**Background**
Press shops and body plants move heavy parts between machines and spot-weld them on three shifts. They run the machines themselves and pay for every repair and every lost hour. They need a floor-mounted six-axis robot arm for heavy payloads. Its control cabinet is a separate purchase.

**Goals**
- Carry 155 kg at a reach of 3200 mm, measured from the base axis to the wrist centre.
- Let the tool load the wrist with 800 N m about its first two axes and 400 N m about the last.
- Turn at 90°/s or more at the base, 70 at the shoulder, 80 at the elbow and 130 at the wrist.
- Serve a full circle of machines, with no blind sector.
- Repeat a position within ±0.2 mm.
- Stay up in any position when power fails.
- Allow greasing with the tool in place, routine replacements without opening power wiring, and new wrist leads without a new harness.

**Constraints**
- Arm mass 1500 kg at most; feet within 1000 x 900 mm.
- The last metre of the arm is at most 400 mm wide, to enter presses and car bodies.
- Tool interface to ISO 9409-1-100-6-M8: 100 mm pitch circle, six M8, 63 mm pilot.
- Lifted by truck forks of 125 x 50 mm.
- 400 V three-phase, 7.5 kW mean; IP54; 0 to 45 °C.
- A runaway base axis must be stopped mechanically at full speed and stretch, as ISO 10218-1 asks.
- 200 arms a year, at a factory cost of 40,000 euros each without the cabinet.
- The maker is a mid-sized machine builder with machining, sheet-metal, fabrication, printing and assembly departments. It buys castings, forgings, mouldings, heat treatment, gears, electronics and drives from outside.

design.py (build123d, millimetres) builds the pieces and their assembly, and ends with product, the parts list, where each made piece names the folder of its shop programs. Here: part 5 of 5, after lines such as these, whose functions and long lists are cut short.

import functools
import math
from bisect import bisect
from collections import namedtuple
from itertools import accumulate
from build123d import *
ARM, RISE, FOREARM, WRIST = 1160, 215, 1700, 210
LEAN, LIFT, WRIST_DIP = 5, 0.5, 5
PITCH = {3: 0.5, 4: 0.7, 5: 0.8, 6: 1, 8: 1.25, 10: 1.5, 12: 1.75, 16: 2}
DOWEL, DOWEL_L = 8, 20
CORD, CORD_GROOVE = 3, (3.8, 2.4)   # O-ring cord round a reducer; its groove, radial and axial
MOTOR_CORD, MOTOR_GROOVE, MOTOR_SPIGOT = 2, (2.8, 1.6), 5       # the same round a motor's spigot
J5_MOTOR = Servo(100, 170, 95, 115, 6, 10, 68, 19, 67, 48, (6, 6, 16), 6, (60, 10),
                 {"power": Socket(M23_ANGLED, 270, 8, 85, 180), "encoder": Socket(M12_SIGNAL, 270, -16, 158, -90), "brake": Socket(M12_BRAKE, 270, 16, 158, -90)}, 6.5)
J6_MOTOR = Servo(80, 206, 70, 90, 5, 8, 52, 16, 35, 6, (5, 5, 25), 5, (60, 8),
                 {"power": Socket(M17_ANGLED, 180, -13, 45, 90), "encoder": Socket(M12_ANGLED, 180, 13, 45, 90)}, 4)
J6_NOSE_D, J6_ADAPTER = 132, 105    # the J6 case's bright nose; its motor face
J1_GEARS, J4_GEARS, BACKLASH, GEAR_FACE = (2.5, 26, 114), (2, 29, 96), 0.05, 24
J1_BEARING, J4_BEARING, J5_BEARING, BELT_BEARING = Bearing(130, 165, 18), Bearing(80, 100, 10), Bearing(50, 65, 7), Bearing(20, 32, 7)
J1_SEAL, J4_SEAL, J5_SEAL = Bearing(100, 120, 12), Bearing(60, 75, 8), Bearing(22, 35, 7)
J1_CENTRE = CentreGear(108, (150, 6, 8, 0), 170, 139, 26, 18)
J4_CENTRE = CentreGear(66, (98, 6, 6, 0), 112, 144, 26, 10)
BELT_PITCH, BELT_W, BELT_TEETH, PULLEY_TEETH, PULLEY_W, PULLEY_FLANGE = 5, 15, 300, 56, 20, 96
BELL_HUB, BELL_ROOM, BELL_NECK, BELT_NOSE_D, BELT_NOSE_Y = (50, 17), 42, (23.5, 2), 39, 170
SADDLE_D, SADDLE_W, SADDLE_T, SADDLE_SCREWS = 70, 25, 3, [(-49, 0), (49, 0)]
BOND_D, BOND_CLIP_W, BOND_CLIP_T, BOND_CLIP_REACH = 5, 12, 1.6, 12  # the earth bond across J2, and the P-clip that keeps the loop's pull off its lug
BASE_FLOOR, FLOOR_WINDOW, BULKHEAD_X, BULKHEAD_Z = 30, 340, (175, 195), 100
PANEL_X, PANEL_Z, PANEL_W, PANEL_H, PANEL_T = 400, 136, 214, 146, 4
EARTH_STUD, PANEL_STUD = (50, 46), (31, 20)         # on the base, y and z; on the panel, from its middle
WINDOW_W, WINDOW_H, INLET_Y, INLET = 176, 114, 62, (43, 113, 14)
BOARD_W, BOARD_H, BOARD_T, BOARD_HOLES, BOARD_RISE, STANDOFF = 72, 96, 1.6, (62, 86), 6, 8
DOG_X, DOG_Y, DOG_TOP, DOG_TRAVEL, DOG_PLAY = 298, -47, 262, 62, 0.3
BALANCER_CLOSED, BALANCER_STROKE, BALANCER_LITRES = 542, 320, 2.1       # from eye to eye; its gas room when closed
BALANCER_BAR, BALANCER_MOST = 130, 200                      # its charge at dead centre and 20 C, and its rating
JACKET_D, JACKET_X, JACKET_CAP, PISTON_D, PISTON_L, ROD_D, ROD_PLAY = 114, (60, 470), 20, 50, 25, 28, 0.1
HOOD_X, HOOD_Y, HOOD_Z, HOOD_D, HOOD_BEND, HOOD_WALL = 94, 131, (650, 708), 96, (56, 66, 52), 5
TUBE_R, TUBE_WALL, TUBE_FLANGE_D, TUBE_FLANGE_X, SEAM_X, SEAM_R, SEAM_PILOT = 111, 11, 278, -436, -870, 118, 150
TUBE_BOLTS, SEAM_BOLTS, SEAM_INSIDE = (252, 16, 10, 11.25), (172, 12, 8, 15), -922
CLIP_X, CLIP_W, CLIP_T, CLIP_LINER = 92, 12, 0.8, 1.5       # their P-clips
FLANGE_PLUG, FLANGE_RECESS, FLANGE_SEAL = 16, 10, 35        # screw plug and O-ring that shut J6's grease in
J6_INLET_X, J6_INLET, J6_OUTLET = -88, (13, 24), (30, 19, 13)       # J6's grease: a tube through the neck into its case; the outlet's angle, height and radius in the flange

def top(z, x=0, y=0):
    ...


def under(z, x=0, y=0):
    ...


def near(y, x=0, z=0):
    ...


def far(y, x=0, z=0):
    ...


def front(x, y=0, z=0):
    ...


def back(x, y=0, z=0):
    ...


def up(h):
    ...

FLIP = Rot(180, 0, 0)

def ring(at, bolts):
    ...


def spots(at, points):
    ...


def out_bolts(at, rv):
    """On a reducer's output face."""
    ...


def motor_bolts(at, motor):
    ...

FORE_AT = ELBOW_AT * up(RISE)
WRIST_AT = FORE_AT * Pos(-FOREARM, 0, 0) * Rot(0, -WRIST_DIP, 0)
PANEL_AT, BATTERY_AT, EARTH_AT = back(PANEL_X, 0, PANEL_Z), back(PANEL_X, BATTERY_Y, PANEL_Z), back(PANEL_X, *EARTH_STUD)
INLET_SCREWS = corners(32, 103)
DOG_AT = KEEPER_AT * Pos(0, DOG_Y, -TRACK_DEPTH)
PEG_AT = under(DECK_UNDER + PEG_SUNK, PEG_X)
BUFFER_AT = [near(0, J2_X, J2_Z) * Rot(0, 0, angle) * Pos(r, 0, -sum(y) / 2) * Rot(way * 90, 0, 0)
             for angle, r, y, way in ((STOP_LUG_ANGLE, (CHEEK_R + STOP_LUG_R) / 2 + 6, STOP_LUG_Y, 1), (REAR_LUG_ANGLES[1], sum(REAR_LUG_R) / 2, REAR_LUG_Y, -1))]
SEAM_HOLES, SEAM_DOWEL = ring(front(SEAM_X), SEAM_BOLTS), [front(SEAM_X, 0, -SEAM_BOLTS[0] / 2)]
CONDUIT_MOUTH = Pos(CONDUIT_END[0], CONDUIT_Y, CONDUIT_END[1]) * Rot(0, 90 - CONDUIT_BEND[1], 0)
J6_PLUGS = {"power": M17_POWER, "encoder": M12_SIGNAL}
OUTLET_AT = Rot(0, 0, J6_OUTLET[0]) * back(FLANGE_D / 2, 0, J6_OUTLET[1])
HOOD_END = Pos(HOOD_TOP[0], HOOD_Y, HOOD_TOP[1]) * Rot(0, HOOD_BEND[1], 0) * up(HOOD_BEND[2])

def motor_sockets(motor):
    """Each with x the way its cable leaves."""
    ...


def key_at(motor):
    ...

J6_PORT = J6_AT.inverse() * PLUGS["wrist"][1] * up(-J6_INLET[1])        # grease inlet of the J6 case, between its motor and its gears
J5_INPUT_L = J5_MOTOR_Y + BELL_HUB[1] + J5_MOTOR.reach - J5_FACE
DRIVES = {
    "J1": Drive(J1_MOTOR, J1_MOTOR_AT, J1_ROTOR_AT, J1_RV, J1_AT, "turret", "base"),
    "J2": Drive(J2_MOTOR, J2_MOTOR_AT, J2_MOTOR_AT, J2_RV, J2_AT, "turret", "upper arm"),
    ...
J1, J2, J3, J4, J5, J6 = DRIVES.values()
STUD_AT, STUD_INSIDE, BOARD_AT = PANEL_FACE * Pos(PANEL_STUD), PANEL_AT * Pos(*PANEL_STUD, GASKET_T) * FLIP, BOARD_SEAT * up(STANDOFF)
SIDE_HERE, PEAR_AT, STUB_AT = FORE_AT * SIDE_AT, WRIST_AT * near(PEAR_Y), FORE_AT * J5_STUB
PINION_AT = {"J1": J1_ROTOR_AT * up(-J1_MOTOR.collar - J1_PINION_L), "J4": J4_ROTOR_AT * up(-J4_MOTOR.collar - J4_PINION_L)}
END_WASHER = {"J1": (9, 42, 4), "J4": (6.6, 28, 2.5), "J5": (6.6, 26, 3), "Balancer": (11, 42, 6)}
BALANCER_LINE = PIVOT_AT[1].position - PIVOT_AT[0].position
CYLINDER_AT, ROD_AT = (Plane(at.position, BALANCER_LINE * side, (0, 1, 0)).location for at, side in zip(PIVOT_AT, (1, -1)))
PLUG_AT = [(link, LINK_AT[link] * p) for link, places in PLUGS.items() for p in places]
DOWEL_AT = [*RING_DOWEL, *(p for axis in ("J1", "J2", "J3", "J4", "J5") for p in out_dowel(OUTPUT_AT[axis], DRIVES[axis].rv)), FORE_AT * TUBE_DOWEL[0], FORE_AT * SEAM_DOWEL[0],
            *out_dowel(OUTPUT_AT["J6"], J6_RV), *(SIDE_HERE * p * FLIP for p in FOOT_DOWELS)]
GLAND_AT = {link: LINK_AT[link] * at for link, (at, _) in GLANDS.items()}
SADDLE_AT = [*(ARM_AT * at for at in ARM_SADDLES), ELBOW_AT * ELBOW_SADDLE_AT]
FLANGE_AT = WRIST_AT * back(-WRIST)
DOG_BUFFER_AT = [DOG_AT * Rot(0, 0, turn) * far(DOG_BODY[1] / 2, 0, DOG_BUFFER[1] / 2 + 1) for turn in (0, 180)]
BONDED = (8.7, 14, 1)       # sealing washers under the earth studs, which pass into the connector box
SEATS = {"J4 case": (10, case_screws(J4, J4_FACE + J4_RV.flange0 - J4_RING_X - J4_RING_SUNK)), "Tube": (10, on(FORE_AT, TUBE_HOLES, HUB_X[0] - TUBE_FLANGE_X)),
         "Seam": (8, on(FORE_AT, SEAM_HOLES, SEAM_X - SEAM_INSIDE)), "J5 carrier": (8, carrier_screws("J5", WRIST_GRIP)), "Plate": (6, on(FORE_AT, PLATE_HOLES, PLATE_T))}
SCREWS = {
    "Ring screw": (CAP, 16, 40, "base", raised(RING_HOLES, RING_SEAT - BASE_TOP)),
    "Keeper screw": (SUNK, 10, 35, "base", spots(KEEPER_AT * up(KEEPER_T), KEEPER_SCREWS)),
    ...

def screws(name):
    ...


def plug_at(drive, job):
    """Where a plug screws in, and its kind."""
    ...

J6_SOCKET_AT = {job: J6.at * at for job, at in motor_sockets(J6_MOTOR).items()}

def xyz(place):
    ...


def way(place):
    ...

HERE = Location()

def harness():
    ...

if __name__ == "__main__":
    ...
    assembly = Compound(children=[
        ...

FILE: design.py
        *screws("J2 carrier screw"),  # J2 carrier screw
        *screws("Anchor pin screw"),  # Anchor pin screw
        *screws("Lever pin screw"),  # Lever pin screw
        *screws("Anchor end screw"),  # Anchor end screw
        *screws("Lever end screw"),  # Lever end screw
        *screws("J3 carrier screw"),  # J3 carrier screw
        *screws("Arm cover screw"),  # Arm cover screw
        *screws("Arm saddle screw"),  # Arm saddle screw
        *screws("Arm bond screw"),  # Arm bond screw
        *screws("Elbow saddle screw"),  # Elbow saddle screw
        *screws("Elbow gland screw"),  # Elbow gland screw
        *screws("J3 case screw"),  # J3 case screw
        *screws("J3 motor screw"),  # J3 motor screw
        *screws("J4 gear screw"),  # J4 gear screw
        *screws("J4 case screw"),  # J4 case screw
        *screws("J4 motor screw"),  # J4 motor screw
        *screws("J4 pinion screw"),  # J4 pinion screw
        *screws("J4 carrier screw"),  # J4 carrier screw
        *screws("Tube screw"),  # Tube screw
        *screws("Seam screw"),  # Seam screw
        *screws("Forearm gland screw"),  # Forearm gland screw
        *screws("Hatch screw"),  # Hatch screw
        *screws("J5 case screw"),  # J5 case screw
        *screws("J5 motor screw"),  # J5 motor screw
        *screws("Plate screw"),  # Plate screw
        *screws("Block screw"),  # Block screw
        *screws("Tension screw"),  # Tension screw
        *screws("Motor pulley screw"),  # Motor pulley screw
        *screws("Input pulley screw"),  # Input pulley screw
        *screws("Inner screw"),  # Inner screw
        *screws("Foot screw"),  # Foot screw
        *screws("Clip screw"),  # Clip screw
        *screws("Liner screw"),  # Liner screw
        *screws("Lid screw"),  # Lid screw
        *screws("Belt cover screw"),  # Belt cover screw
        *screws("J5 carrier screw"),  # J5 carrier screw
        *screws("J6 motor screw"),  # J6 motor screw
        *screws("J6 case screw"),  # J6 case screw
        *screws("Wrist cover screw"),  # Wrist cover screw
        *screws("Lead clamp screw"),  # Lead clamp screw
        *screws("J6 carrier screw"),  # J6 carrier screw
    ])

    def copies(name, count=None):
        return [f"{name}-{k + 1}" for k in range(len(SCREWS[name][4]) if count is None else count)]

    def one(*names):
        return [name + "-1" for name in names]

    def female(places, d, depth, pitch=None):
        return [{"male": False, "d": d, "pitch": pitch or PITCH[d], "from": xyz(p), "to": xyz(p * up(-depth))} for p in places]

    def male(d, pitch, length):
        return [{"male": True, "d": d, "pitch": pitch, "from": [0, 0, 0], "to": [0, 0, -length]}]

    def bought(name, finish, material="steel", grams=None, **more):
        return {"bought": name, "finish": finish, "material": material, **({"grams": round(grams, 1)} if grams else {}), **more}

    YELLOW, BLACK, IRON, CAST_ALU, PLATE_ALU, SHEET, GEAR_STEEL = "#f6c210 paint", "#2b2b2d paint", "ductile iron", "aluminium A356", "aluminium 6061-T6", "steel DC01", "case-hardening steel 16MnCr5"
    STRONG, TOUGH, SOFT, PRINTED = "structural steel S355", "alloy steel 42CrMo4", ("rubber NBR", "black rubber"), ("PA12", "black plastic")
    made = {"Base": (IRON, BLACK), "J1 ring": (IRON, YELLOW), "Turret": (IRON, YELLOW), "Upper arm": (IRON, YELLOW), "Elbow housing": (CAST_ALU, YELLOW), "J4 ring": (CAST_ALU, YELLOW),
            "Forearm tube": (CAST_ALU, YELLOW), "Forearm front": (CAST_ALU, YELLOW), "Side housing": (CAST_ALU, YELLOW), "Wrist body": (CAST_ALU, YELLOW),
            "J1 centre gear": (GEAR_STEEL, "steel"), "J4 centre gear": (GEAR_STEEL, "steel"), "J1 pinion": (GEAR_STEEL, "steel"), "J4 pinion": (GEAR_STEEL, "steel"),
            "J1 sleeve": ("steel C45", "steel"), "J4 sleeve": ("steel C45", "steel"), "J4 hub": ("steel C45", YELLOW), "Tool flange": (TOUGH, "chrome"),
            "Stop dog": (TOUGH, "blackened steel"), "Stop peg": (TOUGH, YELLOW), "Wrist cover": (PLATE_ALU, YELLOW), "Side lid": (PLATE_ALU, YELLOW),
            "Motor plate": (PLATE_ALU, YELLOW), "Tension block": ("steel C45", YELLOW), "Connector panel": ("mild steel S235", BLACK), "Panel gasket": SOFT, "Inlet gasket": SOFT,
            "Dog keeper": (STRONG, BLACK), "Tie plate": (STRONG, YELLOW), "Zero tab": (STRONG, YELLOW), "Arm cover": (SHEET, YELLOW), "Hatch": ("aluminium 5052-H32", YELLOW),
            "Belt cover": ("aluminium 5052-H32", YELLOW), "Inner panel": (SHEET, YELLOW), "J2 buffer": ("rubber NR", "#f6c210 plastic"), "Conduit clamp": (SHEET, YELLOW),
            "Harness guide": (SHEET, YELLOW), "Cable elbow": (CAST_ALU, BLACK), "Battery board": ("FR4", "green plastic"), "Base grommet": SOFT, "Turret grommet": SOFT, "Arm grommet": SOFT,
            "Forearm grommet": SOFT, "Dog buffer": ("rubber NR", "black rubber"), "Large gland plate": (STRONG, YELLOW), "Small gland plate": (STRONG, YELLOW),
            "Elbow gland plate": (STRONG, YELLOW), "Elbow grommet": SOFT, "Crush tube": (STRONG, "zinc steel"), "Battery cover": ("mild steel S235", BLACK), "Battery gasket": SOFT,
            "Belt gasket": SOFT, "Lid gasket": SOFT, "Conduit grommet": SOFT,
            "Cable drum": PRINTED, "Lead clamp": PRINTED, "Coil liner": PRINTED, "Balancer pin": (TOUGH, "blackened steel")}
    pieces = {name: {"folder": name.lower().replace(" ", "_"), "material": material, "finish": finish} for name, (material, finish) in made.items()}
    pieces |= {name: {"bought": f"{standard} M{m}x{length}"} for name, (standard, m, length, *_) in SCREWS.items()}
    for name in ("Tube screw", "Seam screw", "Hatch screw", "Lid screw", "Wrist cover screw", "Tension screw", "Block screw", "Belt cover screw", "Ring screw", "Arm cover screw"):
        pieces[name]["finish"] = YELLOW     # painted with their link
    for axis in DRIVES:
        pieces[axis + " motor screw"]["finish"] = "blackened steel"
    for name in ("J6 case screw", "J6 carrier screw"):
        pieces[name]["finish"] = "chrome"
    for name, b, what in (("J1 gear bearing", J1_BEARING, "deep groove ball bearing 61826 C3"), ("J4 gear bearing", J4_BEARING, "deep groove ball bearing 61816 C3"),
                          ("Wrist bearing", J5_BEARING, "sealed ball bearing 61810-2RS"), ("Belt bearing", BELT_BEARING, "sealed ball bearing 61804-2RS C3")):
        pieces |= {f"{name} {part} ring": bought(f"{what}, {b.bore} x {b.outside} x {b.width}", "ground steel", "bearing steel") for part in ("inner", "outer")}
    pieces |= {name: bought(f"rotary shaft seal {s.bore} x {s.outside} x {s.width}, type A, nbr", "black rubber", "rubber NBR") for name, s in (("J1 sleeve seal", J1_SEAL), ("J4 sleeve seal", J4_SEAL), ("J5 input seal", J5_SEAL))}
    pieces |= {f"{axis} end washer": bought(f"shaft end washer {w[0]} x {w[1]} x {w[2]}", "steel") for axis, w in END_WASHER.items()}
    swept = math.pi / 4 * (PISTON_D ** 2 - ROD_D ** 2)
    balancer = (f"nitrogen counterbalance cylinder for robots, pulling, bore {PISTON_D}, rod {ROD_D}, stroke {BALANCER_STROKE}, {BALANCER_LITRES} l at {BALANCER_BAR} bar, "
                f"{round(swept * BALANCER_BAR / 10, -2):.0f} N closed, {BALANCER_MOST} bar at most, with charging valve, burst plug and a sealed 22207 spherical roller bearing in each eye")
    pieces |= {"Balancer cylinder": bought(balancer, BLACK, grams=16500), "Balancer rod": bought(balancer, "chrome", grams=3600), "Balancer bearing": bought(balancer, "ground steel", "bearing steel")}
    inlet_threads = female(spots(under(0), INLET_SCREWS), 4, INLET[2] - 5)
    pieces |= {
        "Power inlet": bought("heavy rectangular bulkhead connector 16B, four modules: 6 contacts 1000 V 70 A (J1 and J2 phases), 8 contacts 500 V 16 A (J6 phases, three brake feeds, "
                              "one common brake return, one spare), and earth", "black plastic", "PC", 240, threads=inlet_threads),
        "Second power inlet": bought("heavy rectangular bulkhead connector 16B, coded apart, four modules: 3 contacts 1000 V 70 A, 6 contacts 690 V 40 A, 8 contacts 500 V 16 A, and earth",
                                     "black plastic", "PC", 230, threads=inlet_threads),
        "Signal inlet": bought("heavy rectangular bulkhead connector, 72 signal contacts 50 V 10 A, shielded", "black plastic", "PC", 190, threads=inlet_threads),
        "User socket": bought("circular socket M20, 12 poles 60 V 2 A, with cap", "black plastic", "PA6", 25, threads=male(20, 1.5, 18)),
        "Socket nut": {"bought": "ISO4035 M20x1.5"},
        "Earth lug": bought("crimp ring terminal M8, 4-6 mm2, tinned copper", "zinc steel", "copper"),
        "Earth lock washer": bought("spring lock washer M8, DIN 127 B, 8.1 x 14.8 x 2", "zinc steel"),
        "Earth seal": bought("bonded seal washer M8, {} x {} x {}, steel with nbr lip".format(*BONDED), "zinc steel"),
        "Earth nut": {"bought": "ISO4032 M8"},
        "Tension nut": {"bought": "ISO4032 M5"},
        "Plate washer": {"bought": "ISO7089 M6"},
        "Seam washer": {"bought": "ISO7089 M8", "finish": YELLOW},
        "J5 carrier washer": {"bought": "ISO7089 M8"},
        "Tube washer": bought("small washer ISO 7092 M10, 300 HV, 10.5 x 18 x 1.6", YELLOW),
        "J4 case washer": bought("small washer ISO 7092 M10, 300 HV, 10.5 x 18 x 1.6", "zinc steel"),
        "Saddle": bought(f"two-lug pipe saddle clamp, {SADDLE_D} inside, {SADDLE_W} x {SADDLE_T} steel, for M8", "zinc steel"),
        "Bond clip": bought(f"cable clamp, lined steel P-clip, {BOND_D} inside, {BOND_CLIP_W} wide, for M6", "zinc steel"),
        "Flange plug": bought("screw plug DIN908 M16x1.5, steel, hexagon socket 8, with thread sealant", "zinc steel", "mild steel S235", 22.3, threads=male(FLANGE_PLUG, 1.5, 12)),
        "Flange O-ring": {"bought": f"ORING {FLANGE_SEAL}x{MOTOR_CORD}"},
        "Outlet plug": bought("taper screw plug DIN906 M8x1, steel, hexagon socket 4, with thread sealant", "zinc steel", "mild steel S235", threads=male(8, 1, 8)),
        "Grease tube": bought(f"grease nipple extension M10x1, male and female, {J6_INLET[0]} x {J6_INLET[1]}, with thread sealant", "zinc steel", threads=male(10, 1, 8) + female([top(J6_INLET[1])], 10, 10, 1)),
        "Standoff": bought(f"brass hexagon standoff M3 x {STANDOFF}, male and female", "brass", "brass", threads=male(3, 0.5, 6) + female([top(STANDOFF)], 3, 6)),
        "J5 pulley": bought(f"timing pulley HTD 5M, {PULLEY_TEETH} teeth, 15 mm belt, bore 19, keyway", "aluminium", "aluminium 6061"),
        "J5 input pulley": bought(f"timing pulley HTD 5M, {PULLEY_TEETH} teeth, 15 mm belt, with hub, finish-bored: 19 with keyway, recess {BELL_ROOM}", "aluminium", "aluminium 6061"),
        "J5 belt": bought(f"timing belt round-tooth 5 mm, 15 wide, endless, {BELT_TEETH * BELT_PITCH} long, {BELT_TEETH} teeth, high-torque grade", "black rubber", "rubber", 77, flexible=True),
        "Conduit": bought("corrugated polyamide conduit, 36 outside", "black plastic", "PA6", 70, flexible=True),
        "Dowel": {"bought": f"ISO2338 {DOWEL}x{DOWEL_L}"},
        "Grease plug": bought("screw plug DIN908 M10x1, steel, hexagon socket 5, with thread sealant", YELLOW, "mild steel S235", 7.3, threads=male(10, 1, 8))}

    # The reducers of J2, J4 and J5 are made to order, and their ratings are what the order asks. J2's is the J3 unit's 4900 N m, scaled by diameter squared and
    # by length for its third disc; the balancer leaves it half of that to hold at full stretch and load. The supplier must confirm it
    ratings = {"J1": (7.5, 48, 65, 72, 3136, 7840, 20580, (-185, 185), 90), "J2": (7.5, 48, 65, 72, 10600, 26500, 16000, (-40, 85), 83), "J3": (4.4, 28, 42, 43, 4900, 12250, 11000, (-180, 75), 95),
               "J4": (3, 9.6, 28, 12, 1540, 3850, 5700, (-360, 360), 150), "J5": (2.5, 8, 24, 8, 900, 2250, 2600, (-125, 125), 150), "J6": (1.3, 4.1, 12, 4.5, 412, 1030, 1660, (-360, 360), 200)}
    spur_ratio = {"J1": J1_GEARS[2] / J1_GEARS[1], "J4": J4_GEARS[2] / J4_GEARS[1]}
    input_body = {"J1": "J1 gear", "J2": "J2 rotor", "J3": "J3 rotor", "J4": "J4 gear", "J5": "J5 input", "J6": "J6 rotor"}
    CARRIER_DOWEL = {"J1": 2, "J2": 3, "J3": 4, "J4": 5, "J5": 6, "J6": 9}
    EFFICIENCY, OVERLOAD, SEALED_MOTORS = 0.8, 2.5, ("J1", "J2", "J3", "J4", "J6")
    bodies = {
        "base": one("Base", "J1 ring", "J1 sleeve", "Dog keeper", "Panel gasket", "Connector panel", "Power inlet", "Signal inlet", "Second power inlet", "Battery board", "Battery gasket",
                    "Battery cover", "Earth lock washer", "Base grommet", "Large gland plate") + copies("Crush tube", 2) + copies("Earth lug", 2) + copies("Earth nut", 2) + copies("Earth seal", 2)
        + copies("Inlet gasket", 3) + copies("Standoff", 4) + ["Earth lug-5", "Earth lug-6", "Earth lock washer-4", "Dowel-1", "Dowel-2"],
        "stop dog": one("Stop dog") + copies("Dog buffer", 2),
        "turret": one("Turret", "J1 gear bearing outer ring", "J1 sleeve seal", "Stop peg", "Tie plate", "Zero tab", "Cable elbow", "User socket", "Socket nut", "Turret grommet")
        + copies("J2 buffer", 2) + ["Large gland plate-2", "Earth lug-3", "Earth lock washer-2", "Bond clip-1", "Balancer pin-1", "Balancer bearing-1", "Balancer end washer-1"],
        "upper arm": one("Upper arm", "Arm cover") + ["Dowel-3", "Dowel-4", "Earth lug-4", "Earth lock washer-3"] + copies("Arm grommet", 2) + copies("Saddle", 2)
        + ["Balancer pin-2", "Balancer bearing-2", "Balancer end washer-2"],
        "balancer": one("Balancer cylinder"), "balancer rod": one("Balancer rod"),
        "elbow": one("Elbow housing", "J4 ring", "J4 gear bearing outer ring", "J4 sleeve seal", "Elbow grommet", "Elbow gland plate") + ["Arm grommet-3", "Saddle-3"],
        "forearm": one("J4 hub", "J4 sleeve", "Forearm tube", "Hatch", "Forearm front", "Harness guide", "Inner panel", "Motor plate", "Tension block", "J5 input seal", "J5 belt", "Belt cover", "Conduit",
                       "Side housing", "Side lid", "Wrist bearing outer ring", "Forearm grommet", "Small gland plate", "Belt gasket", "Lid gasket", "Conduit grommet") + copies("Conduit clamp", 3) + copies("Tension nut", 2)
        + copies("Belt bearing outer ring", 2) + copies("Coil liner", 2) + ["Dowel-5", "Dowel-7", "Dowel-8", "Dowel-10", "Dowel-11"],
        "wrist": one("Wrist body", "Wrist cover", "Wrist bearing inner ring", "Cable drum", "Lead clamp", "Grease tube") + ["Dowel-6"],
        "flange": one("Tool flange", "Flange plug", "Flange O-ring", "Outlet plug") + ["Dowel-9"],
        "J1 gear": one("J1 centre gear", "J1 gear bearing inner ring"), "J4 gear": one("J4 centre gear", "J4 gear bearing inner ring"),
        "J5 input": ["J5 input pulley-1", "J5 end washer-2", "J5 key-2", *copies("Belt bearing inner ring", 2)],
        "J1 rotor": one("J1 pinion", "J1 end washer"), "J2 rotor": [], "J3 rotor": [], "J4 rotor": one("J4 pinion", "J4 end washer"), "J5 rotor": one("J5 pulley", "J5 end washer"), "J6 rotor": []}
    for name, row in SCREWS.items():
        bodies[row[3]] += copies(name)
    for name, (_, seats) in SEATS.items():
        bodies[SCREWS[name + " screw"][3]] += copies(name + " washer", len(seats))
    for k, (link, _) in enumerate(PLUG_AT):
        bodies[link].append(f"Grease plug-{k + 1}")
    drives, couples, rotors, joins = [], [], [], []

    def lead_part(axis, job, part="plug"):
        return f"{axis} {part}" if job == "power" else f"{axis} {job} {part}"

    for job, p in J6_PLUGS.items():
        socket, clip = lead_part("J6", job, "coupling"), lead_part("J6", job, "clip")
        pieces[socket] = bought("cable socket for the " + p.rating, BLACK, "zinc", p.grams, threads=female([top(0)], p.thread, 8, p.pitch))
        pieces[clip] = bought(f"cushioned loop clip for {p.d} mm, steel band {CLIP_W} x {CLIP_T}, hole 5.3", "zinc steel", grams=10)
        bodies["forearm"] += one(socket, clip)
        joins.append([*one(socket, clip), "clamp"])
        p, name = J6_MOTOR.sockets[job].plug, lead_part("J6", job, "motor plug")
        pieces[name] = bought("keyed " + p.rating, BLACK, "zinc", p.grams, threads=male(p.thread, p.pitch, 7))
        bodies["wrist"] += one(name)
    for axis, d in DRIVES.items():
        kw, torque, amps, brake, rated, peak, tilt, _, speed = ratings[axis]
        motor, rv, ratio = d.motor, d.rv, d.rv.ratio * spur_ratio.get(axis, 1)
        servo = f"AC servo motor {axis}, {motor.frame} frame, 400 V {kw} kW {torque} N m, {amps} A peak, 4500 rpm at most, IP65, with shaft seal, 24 V brake of {brake} N m, PTC thermal protector and multi-turn absolute encoder"
        kind = "hollow " * (axis in spur_ratio) + "three-disc " * (axis == "J2")
        unit = f"{kind}cycloidal reducer {axis}, {'made to order, ' * (axis in ('J2', 'J4', 'J5'))}{rv.ratio} to 1, {rated} N m, with output seal and main bearings for {tilt} N m{', and for one crash stop of the stretched arm about J1 at 9 rad/s2' * (axis != 'J1')}"
        centre = {"J1": J1_CENTRE, "J4": J4_CENTRE}.get(axis)
        case_share, carrier_share, input_share = (275, 660, 35) if axis in ("J2", "J5") else (410, 500, 60)      # grams of each kg; the main bearings are the rest
        input_threads = female(ring(top(centre.seat), centre.bolts), centre.bolts[2], 12) if centre else female([top(J5_INPUT_L - 0.5)], 6, 2.6 * 6) if axis == "J5" else []
        sockets = [thread for job, at in motor_sockets(motor).items() for p in [motor.sockets[job].plug] for thread in female([at], p.thread, 8, p.pitch)]
        for job in motor.sockets:
            _, p = plug_at(d, job)
            pieces[lead_part(axis, job)] = bought("keyed " + p.rating, BLACK, "zinc", p.grams, threads=male(p.thread, p.pitch, 7))
            bodies["forearm" if d is J6 else d.link] += one(lead_part(axis, job))
        pieces |= {
            f"{axis} motor housing": bought(servo, BLACK, "aluminium", motor.kg * 640, threads=sockets),
            f"{axis} motor rotor": bought(servo, "steel", grams=motor.kg * 250, threads=female([under(-motor.reach)], motor.end_screw, 2.6 * motor.end_screw)),
            f"{axis} motor brake": bought(servo, "zinc steel", grams=motor.kg * 95),
            f"{axis} motor encoder": bought(servo, BLACK, "aluminium", motor.kg * 15),
            f"{axis} key": bought("parallel key DIN6885 A {} x {} x {}, steel C45".format(*motor.key), "steel"),
            f"{axis} reducer case": bought(unit, "chrome" if axis == "J6" else YELLOW if axis in ("J1", "J2", "J3") else "steel", grams=rv.kg * case_share,
                                           threads=female(motor_bolts(top(J6_ADAPTER), motor), motor.bolt, 13) + female([J6_PORT], 10, 10, 1) if axis == "J6" else []),
            f"{axis} reducer carrier": bought(unit, "steel", grams=rv.kg * carrier_share, threads=female(out_bolts(top(0), rv), rv.out_bolts[2], 2.2 * rv.out_bolts[2])),
            f"{axis} reducer input": bought(unit, "steel", grams=rv.kg * input_share, threads=input_threads),
            f"{axis} main bearing": bought(unit, "ground steel", "bearing steel"),
            f"{axis} O-ring": {"bought": f"ORING {rv.body_d}x{CORD}"}}
        bodies[d.link] += one(*(f"{axis} {part}" for part in ("motor housing", "motor brake", "motor encoder", "reducer case", "O-ring"))) + copies(f"{axis} main bearing", 2)
        if axis in SEALED_MOTORS:
            pieces[f"{axis} motor O-ring"] = {"bought": f"ORING {round(motor.pilot)}x{MOTOR_CORD}"}
            bodies[d.link] += one(f"{axis} motor O-ring")
        bodies[d.output] += one(f"{axis} reducer carrier")
        bodies[f"{axis} rotor"] += one(f"{axis} motor rotor", f"{axis} key")
        bodies[input_body[axis]] += one(f"{axis} reducer input")
        joins.append([*one(f"{axis} key", f"{axis} motor rotor"), "press"])
        drives.append({"joint": axis, "by": one(f"{axis} motor housing", f"{axis} motor rotor"), "rated": round(min(rated, torque * ratio * EFFICIENCY)),
                       "peak": round(min(peak, OVERLOAD * torque * ratio * EFFICIENCY)), "speed": speed, "brake": True})
        rotors.append({"name": f"{axis} rotor", "type": "hinge", "on": d.link, "moves": f"{axis} rotor", "at": xyz(d.at), "axis": way(d.rv_at)})
        if input_body[axis] != f"{axis} rotor":
            rotors.append({"name": input_body[axis], "type": "hinge", "on": d.link, "moves": input_body[axis], "at": xyz(d.rv_at * up(rv.length)), "axis": way(d.rv_at)})
        couples.append({"follows": input_body[axis], "drive": axis, "ratio": -rv.ratio if axis in ("J1", "J3") else rv.ratio, "between": one(f"{axis} reducer input", f"{axis} reducer carrier"), "unit": True})
    couples += [{"follows": f"{axis} rotor", "drive": f"{axis} gear", "ratio": -ratio, "between": one(f"{axis} pinion", f"{axis} centre gear")} for axis, ratio in spur_ratio.items()]
    couples.append({"follows": "J5 rotor", "drive": "J5 input", "between": one("J5 pulley", "J5 input pulley"), "belt": "J5 belt-1"})
    posed = {"J2": -LEAN, "J3": -LIFT, "J5": -WRIST_DIP}
    chain = ["base", "turret", "upper arm", "elbow", "forearm", "wrist", "flange"]
    axes = [{"name": axis, "type": "hinge", "on": chain[k], "moves": chain[k + 1], "at": xyz(d.rv_at), "axis": way(d.rv_at), "range": [end - posed.get(axis, 0) for end in ratings[axis][-2]]}
            for k, (axis, d) in enumerate(DRIVES.items())]
    joins += [[*one(a, b), "press"] for a, b in (("J1 sleeve", "J1 ring"), ("J4 sleeve", "J4 hub"), ("J1 sleeve seal", "Turret"), ("J4 sleeve seal", "Elbow housing"), ("J5 input seal", "Forearm front"),
              ("J1 gear bearing inner ring", "J1 centre gear"), ("J4 gear bearing inner ring", "J4 centre gear"), ("Wrist bearing inner ring", "Wrist cover"))]
    joins += [[f"Dowel-{k + 1}", name + "-1", "press"] for k, name in enumerate(("Base", "J1 reducer carrier", "J2 reducer carrier", "J3 reducer carrier", "J4 reducer carrier", "J5 reducer carrier", "J4 hub",
                                                                                 "Forearm tube", "J6 reducer carrier", "Forearm front", "Forearm front"))]
    joins += [[name, "J5 reducer input-1", "press"] for name in ("J5 key-2", *copies("Belt bearing inner ring", 2))]
    joins += [[f"Balancer bearing-{k}", f"Balancer pin-{k}", "press"] for k in (1, 2)]
    joins += [[buffer, seat, "glue"] for name, seat in (("J2 buffer", "Turret-1"), ("Dog buffer", "Stop dog-1")) for buffer in copies(name, 2)]
    joins += [[f"Arm grommet-{k}", f"Saddle-{k}", "clamp"] for k in (1, 2, 3)]
    joins += [[*pair, "press"] for pair in (one("Base grommet", "Base"), one("Turret grommet", "Turret"), one("Elbow grommet", "Elbow housing"), one("Forearm grommet", "Forearm front"))]
    joins.append(["Conduit-1", "Side housing-1", "press"])      # its end is only pushed into the cored inlet, and the three clamps hold it
    joins.append(["Conduit grommet-1", "Conduit-1", "press"])
    # The carrier faces of J1 to J5, the J5 motor's flange, the motor plate, the inner panel and the conduit's end get liquid gasket, which is left out

    def put(names, at=HERE, travel=40):
        """From the +z side of at."""
        return {"put": names if isinstance(names, list) else [names if names[0] == "@" or "-" in names[-3:] else names + "-1"], "from": way(at), "travel": travel}

    def fasten(name, clear=20):
        ways = {}
        for copy, place in zip(copies(name), SCREWS[name][4]):
            ways.setdefault(tuple(round(v, 3) + 0 for v in way(place)), (place, []))[1].append(copy)
        return [put(names, place, SCREWS[name][2] + clear) for place, names in ways.values()]

    def group(name, *steps):
        return {"group": name, "steps": list(steps)}

    def reducer(axis):
        return one(*(f"{axis} reducer {part}" for part in ("case", "carrier", "input"))) + copies(f"{axis} main bearing", 2)

    def pinned_reducer(axis):
        """Its dowel is pressed in on the bench, with the back of the carrier on the anvil."""
        return [{"put": reducer(axis)}, pin(CARRIER_DOWEL[axis])]

    def motor_with_key(axis):
        d = DRIVES[axis]
        return [{"put": one(*(f"{axis} motor {part}" for part in ("housing", "rotor", "brake", "encoder")))}, put(f"{axis} key", d.rotor * key_at(d.motor), 15)]

    def fit_motor(axis):
        d, geared = DRIVES[axis], []
        if axis in PINION_AT:
            geared = [put(f"{axis} pinion", d.at * FLIP, 90), put(f"{axis} end washer", d.at * FLIP), *fasten(f"{axis} pinion screw")]
        seal = [put(f"{axis} motor O-ring", d.at)] * (axis in SEALED_MOTORS)
        return [*seal, group(f"{axis} motor", *motor_with_key(axis), *geared), put(f"@{axis} motor", d.at, 130), *fasten(f"{axis} motor screw", d.motor.length)]

    def fit_reducer(axis):
        out = DRIVES[axis].rv_at * FLIP
        if axis not in PINION_AT:
            return [put(f"{axis} O-ring", out, 60), group(f"{axis} reducer", *pinned_reducer(axis)), put(f"@{axis} reducer", out, 260)]
        return [put(f"{axis} sleeve seal", out, 200), put(f"{axis} O-ring", out, 60),
                group(f"{axis} drive", *pinned_reducer(axis), put(f"{axis} centre gear", out * FLIP), *fasten(f"{axis} gear screw"),
                      put(one(f"{axis} gear bearing inner ring", f"{axis} gear bearing outer ring"), out * FLIP)), put(f"@{axis} drive", out, 220)]

    def pin(k):
        return put(f"Dowel-{k}", DOWEL_AT[k - 1], 25)

    def plug_ports(link):
        return [put([f"Grease plug-{k + 1}"], at, 20) for k, (body, at) in enumerate(PLUG_AT) if body == link]

    def connect(axis):
        d = DRIVES[axis]
        return [put(lead_part(axis, job), plug_at(d, job)[0], 10) for job in d.motor.sockets]

    def on_its_washers(name, clear=20):
        _, seats = SEATS[name]
        return [put(copies(name + " washer", len(seats)), seats[0], clear + 20), *fasten(name + " screw", clear)]

    def saddle_down(k):
        return [put(f"Arm grommet-{k}", SADDLE_AT[k - 1]), put(f"Saddle-{k}", SADDLE_AT[k - 1], 80)]

    def bond(k, screw):
        return [put(f"Earth lug-{k}", FAR, 10), put(f"Earth lock washer-{k - 1}", FAR, 10), *fasten(screw)]

    def clip_down(job):
        socket, clip = one(lead_part("J6", job, "coupling"), lead_part("J6", job, "clip"))
        return [group(job + " coupling", {"put": [socket]}, put(clip, SIDE_HERE * front(0))), put(f"@{job} coupling", NEAR)]

    def moves(*steps):
        return [[round(v, 2) for v in step] for step in steps]

    def fasten_inside(k):
        """A screw of the forearm's joint and its washer come in through the pocket."""
        return [{"put": [f"Seam {part}-{k + 1}"], "path": moves(ahead * 115, down * (SEAM_HOLES[k].position.Z / 3), out * 260)} for part in ("washer", "screw")]

    def washer_from_the_side(k):
        outward = SEATS["Tube"][1][k].position - (FORE_AT * front(TUBE_FLANGE_X)).position
        return {"put": [f"Tube washer-{k + 1}"], "path": moves(ahead * 5, outward.normalized() * 80)}

    AHEAD, NEAR, FAR = FORE_AT * front(0), near(0), far(0)
    ahead, down, out = (Plane(FORE_AT * at).z_dir for at in (front(0), under(0), near(0)))
    nut_path = moves(Plane(HOOD_END).z_dir * -45, Plane(HOOD_END * Rot(0, -HOOD_BEND[1] / 2, 0)).z_dir * -45, (0, 0, -130))
    from_the_pocket, from_the_box = moves(ahead * 110, out * 260), [[PANEL_X - BULKHEAD_X[1] - 48, 0, 0], [0, 0, PANEL_Z - BULKHEAD_Z], [120, 0, 0]]
    order = [
        {"put": ["Base-1"]}, pin(1), put("J1 ring"), *fasten("Ring screw"), put("J1 sleeve", travel=70), *plug_ports("base"),
        group("dog", {"put": ["Stop dog-1"]}, *(put(f"Dog buffer-{k + 1}", at, 10) for k, at in enumerate(DOG_BUFFER_AT))),
        put(copies("Crush tube", 2), travel=50), *fasten("Crush tube screw", 40), put("@dog", travel=50), put("Dog keeper"), *fasten("Keeper screw"),
        group("turret", {"put": ["Turret-1"]}, *fit_reducer("J1"), *fasten("J1 case screw"), put("Stop peg", PEG_AT), *fasten("Peg screw"), put("Tie plate", NEAR, 10), put("Zero tab"), *fasten("Turret screw"),
              *plug_ports("turret"), *(put(f"J2 buffer-{k + 1}", at, 10) for k, at in enumerate(BUFFER_AT))),
        # The base is bolted to an open stand at head height, so that the carrier screws are driven up through the window in its floor
        put("@turret", travel=260), *fasten("J1 carrier screw"), *fit_motor("J1"), *fit_reducer("J2"), *fasten("J2 case screw"), *fit_motor("J2"),
        group("cable elbow", {"put": ["Cable elbow-1"]}, put("User socket", HOOD_END, 30), {"put": ["Socket nut-1"], "path": nut_path}), put("@cable elbow", FAR, 120), *fasten("Elbow foot screw"),
        put("Upper arm", FAR, 200), *fasten("J2 carrier screw"), *plug_ports("upper arm"),
        group("elbow", {"put": ["Elbow housing-1"]}, *fit_reducer("J3"), *fasten("J3 case screw"), *fit_motor("J3"), *fit_reducer("J4"), put("J4 ring", AHEAD), *on_its_washers("J4 case"),
              *fit_motor("J4"), group("hub", {"put": ["J4 hub-1"]}, put("J4 sleeve", J4.rv_at), pin(7)), put("@hub", AHEAD, 230), *fasten("J4 carrier screw"), *plug_ports("elbow")),
        put("@elbow", NEAR, 120), *fasten("J3 carrier screw"), put("Forearm tube", AHEAD), *map(washer_from_the_side, range(TUBE_BOLTS[1])), *fasten("Tube screw"), pin(8), put("Forearm front", AHEAD),
        *(step for k in range(SEAM_BOLTS[1]) for step in fasten_inside(k)), *plug_ports("forearm"),
        # The harness is drawn in from the connector box, and clamped from the forearm back
        *({"put": [name], "path": from_the_pocket} for name in ("Forearm grommet-1", "Small gland plate-1", "Harness guide-1")), *fasten("Forearm gland screw"),
        put("Elbow grommet", GLAND_AT["elbow"]), put("Elbow gland plate", GLAND_AT["elbow"]), *fasten("Elbow gland screw"), *saddle_down(3), *fasten("Elbow saddle screw"),
        *saddle_down(2), *saddle_down(1), *fasten("Arm saddle screw"), put("Turret grommet", FAR), put("Large gland plate-2", FAR), put("Bond clip", FAR), *fasten("Turret gland screw"),
        *({"put": one(name), "path": from_the_box} for name in ("Base grommet", "Large gland plate")), *fasten("Base gland screw"), *bond(3, "Turret bond screw"), *bond(4, "Arm bond screw"),
        # The balancer goes on uncharged and at dead centre, with the J2 loop hung down out of its way; it is charged once the arm is complete
        put(copies("Balancer pin", 2), FAR, 120), *fasten("Anchor pin screw"), *fasten("Lever pin screw"),
        put(one("Balancer cylinder", "Balancer rod") + copies("Balancer bearing", 2), FAR, 150), put(copies("Balancer end washer", 2), FAR), *fasten("Anchor end screw"), *fasten("Lever end screw"),
        put("J5 input seal", NEAR, 90), *fit_reducer("J5"), *fasten("J5 case screw"), put("Wrist body", NEAR), *on_its_washers("J5 carrier"),
        group("J6 drive", *pinned_reducer("J6"), *fit_motor("J6")), put("J6 O-ring", J6.rv_at * FLIP), put("@J6 drive", J6.rv_at * FLIP, 300), *fasten("J6 case screw"),
        group("flange", {"put": ["Tool flange-1"]}, put("Flange O-ring", J6.rv_at), put("Flange plug", J6.rv_at * FLIP), put("Outlet plug", FLANGE_AT * OUTLET_AT, 20)),
        put("@flange", J6.rv_at * FLIP), *fasten("J6 carrier screw"), put("Grease tube", J6.rv_at * J6_PORT), *plug_ports("wrist"),
        *(put(lead_part("J6", job, "motor plug"), at) for job, at in J6_SOCKET_AT.items()),
        group("wrist cover", {"put": ["Wrist cover-1"]}, put("Cable drum", FAR, 60), put("Lead clamp", FAR), *fasten("Lead clamp screw")),
        put("@wrist cover", NEAR), *fasten("Wrist cover screw"), put(one("Wrist bearing inner ring", "Wrist bearing outer ring"), NEAR),
        pin(10), pin(11), put("Side housing", NEAR, 240), *fasten("Foot screw"), put("Coil liner-1", NEAR), put("Coil liner-2", NEAR), *fasten("Liner screw"),
        *clip_down("power"), *clip_down("encoder"), *fasten("Clip screw"), *connect("J6"),
        group("J5 motor on its plate", {"put": ["Motor plate-1"]}, *fit_motor("J5"), *connect("J5")), put("@J5 motor on its plate", NEAR, 260), *on_its_washers("Plate", 240),
        put("Inner panel", NEAR), group("tensioner", {"put": ["Tension block-1"]}, *fasten("Tension screw"), put(copies("Tension nut", 2), FORE_AT * back(0), 25)), put("@tensioner", NEAR), *fasten("Block screw"),
        *(put([f"Belt bearing {part} ring-{k}" for part in ("inner", "outer")], FAR, 60) for k in (1, 2)),
        put("J5 key-2", STUB_AT * key_at(J5_MOTOR), 12), put(one("J5 pulley", "J5 input pulley"), FAR, 60), put(copies("J5 end washer", 2), FAR), *fasten("Motor pulley screw"), *fasten("Input pulley screw"),
        {"put": ["J5 belt-1"], "in_place": "wound"},        # endless: it goes on with the pulleys, the motor slid forward, and is then tensioned
        put("Belt gasket", FAR), put("Belt cover", FAR), *fasten("Belt cover screw"),
        # The motor plate is locked before the conduit covers its upper screws
        {"put": ["Conduit-1"], "in_place": "threaded"}, {"put": ["Conduit grommet-1"], "path": moves(Plane(FORE_AT * CONDUIT_MOUTH).z_dir * -39, out * 260)}, {"put": copies("Conduit clamp", 3), "path": moves(out * 60, ahead * 26.5, down * 30, out * 200)}, *fasten("Inner screw"),
        *(step for axis in ("J1", "J2", "J3", "J4") for step in connect(axis)),
        put("Lid gasket", NEAR), put("Side lid", NEAR), *fasten("Lid screw"), put("Hatch", NEAR), *fasten("Hatch screw"), put("Arm cover", FAR), *fasten("Arm cover screw"), put("Earth seal", PANEL_AT), *fasten("Earth screw"),
        *({"put": [name], "path": [[-40, 0, 0], [0, 0, PANEL_Z - EARTH_STUD[1]], [120, 0, 0]]} for name in (*copies("Earth lug", 2), "Earth lug-5", "Earth lock washer-1", "Earth nut-1")),
        # The inlets are wired with the panel held clear of the box; the service loops fold away as it goes home
        group("panel", {"put": ["Connector panel-1"]}, put(copies("Inlet gasket", 3), PANEL_AT), put(one("Power inlet", "Signal inlet", "Second power inlet"), PANEL_AT), *fasten("Inlet screw"),
              put("Earth seal-2", PANEL_AT), *fasten("Panel earth screw"), *(put(name, STUD_INSIDE) for name in ("Earth lug-6", "Earth lock washer-4", "Earth nut-2"))),
        put("Panel gasket", PANEL_AT), put("@panel", PANEL_AT, 110), *fasten("Panel screw"),
        put(copies("Standoff", 4), PANEL_AT, 50), put("Battery board", PANEL_AT), *fasten("Board screw", 40), put("Battery gasket", PANEL_AT), put("Battery cover", PANEL_AT), *fasten("Battery cover screw")]

    rod_travel = [round(BALANCER_CLOSED + stroke - BALANCER_LINE.length, 2) for stroke in (0, BALANCER_STROKE)]
    linkage = [{"name": "balancer swing", "type": "hinge", "on": "turret", "moves": "balancer", "at": xyz(CYLINDER_AT), "axis": way(CYLINDER_AT)},
               {"name": "balancer stroke", "type": "slide", "on": "balancer", "moves": "balancer rod", "at": xyz(CYLINDER_AT * back(JACKET_X[1])), "axis": way(CYLINDER_AT * back(0)), "range": rod_travel}]

    product = {
        "name": "Six-axis heavy-payload robot arm, 155 kg, 3200 mm",
        "yearly": 200,
        "pieces": pieces,
        "bodies": bodies,
        "joins": joins,
        # The turret's peg takes the stop dog along, until its buffer meets a crush tube, 0.6 degrees past either end of J1's range
        "joints": axes + rotors + linkage + [{"name": "J1 stop", "type": "slide", "on": "base", "moves": "stop dog", "at": xyz(DOG_AT), "axis": [0, 1, 0], "range": [-DOG_TRAVEL - DOG_Y, DOG_TRAVEL - DOG_Y]}],
        "loops": [{"between": ["balancer rod", "upper arm"], "at": xyz(ROD_AT), "axis": way(ROD_AT)}],
        "followers": [{"joint": "J1 stop", "between": ["Stop dog-1", "Stop peg-1"], "pushed": True}],
        "stops": [{"joint": "J1 stop", "at": side * DOG_TRAVEL - DOG_Y, "between": [f"Dog buffer-{k}", f"Crush tube-{k}"]} for k, side in ((1, 1), (2, -1))],
        "couples": couples,
        "drives": drives,
        "tools": [{"on": "Tool flange-1", "at": xyz(WRIST_AT * Pos(-WRIST, 0, 0)), "payload_kg": 155}],
        # Rails, all from the cabinet, which is left out; it holds the six drives, the contactors and the two-channel stop circuit that cuts them and drops the brakes, also at the safety-rated limits of J1 and J2:
        #   400 V three-phase from each drive, through the power inlets: J1 and J2 65 A peak and J3 42 A on 70 A contacts, 14 mm cables (4 x 6 mm2) and M40 plugs; J4 28 A and J5 24 A
        #   on 40 A contacts, 11 and 9 mm cables (4 x 2.5, 4 x 1.5) and M23 plugs; J6 12 A on 16 A contacts, an 8 mm cable (4 x 1), an M17 coupling and a flat lead (6 x 0.75);
        #   24 V, 9 A, from the brake outputs, on 16 A contacts: one pair in each power cable, 2 A for J1 to J3 and under 1 A for J4 to J6; at J2 and J5 it goes on to a plug of its own;
        #   the cabinet switches each brake's feed; the three returns of each power inlet are crimped into one contact (5 A at most), so the first uses 7 of its eight 16 A contacts and the second 4;
        #   5 V, 1.2 A, from the drives' encoder ports, through the signal inlet: one shielded cable to each motor, with data pair, thermistor pair and battery pair;
        #   3.6 V, 0.3 mA, from the cell on the battery board, by the red lead to the signal inlet, and from there to the six encoders;
        #   user lines, 24 V, 2 A: signal inlet to the socket on the cable elbow. Earth: each power inlet and the panel's own stud to the stud in the base, and one core in each power cable, which earths
        #   a link through its motor's bare flange; the upper arm has no motor, and is bonded to the turret on masked faces. The cabinet fuses every rail but the cell's, which has its fuse on the board.
        "cables": harness(),
        "order": order,
        "show": [{"move": {"J1": 35, "J2": 45, "J3": 10, "J5": -35}, "seconds": 1.4}, {"move": {"J6": 120}, "seconds": 0.6}, {"move": {"J1": -20, "J2": 0, "J3": -25, "J4": 90, "J5": 40}, "seconds": 1.2},
                 {"move": {"J1": -70, "J2": 68, "J3": -30, "J4": 0, "J5": -60, "J6": -90}, "seconds": 1.4}, {"move": {"J1": 0, "J2": 0, "J3": 0, "J5": 0, "J6": 0}, "seconds": 1.4}],
        "stands": False,
        "mounted": ["Base-1"],
        "carries": [{"on": ["Tool flange-1"], "newtons": 1520}],
        "spec": {"grams": 1320000, "volts": 400, "watts": 7500, "ip": 54, "mates": [["Tool flange-1", "PCD 100"]],
                 "loads": [{"joint": axis, "newton_metres": torque} for axis, torque in (("J4", 800), ("J5", 800), ("J6", 400))]
                 + [{"on": f"Balancer pin-{k}", "newtons": round(swept * BALANCER_MOST / 10), "way": way(at * back(0)), "at": xyz(at)} for k, at in ((1, CYLINDER_AT), (2, ROD_AT))]},
    }
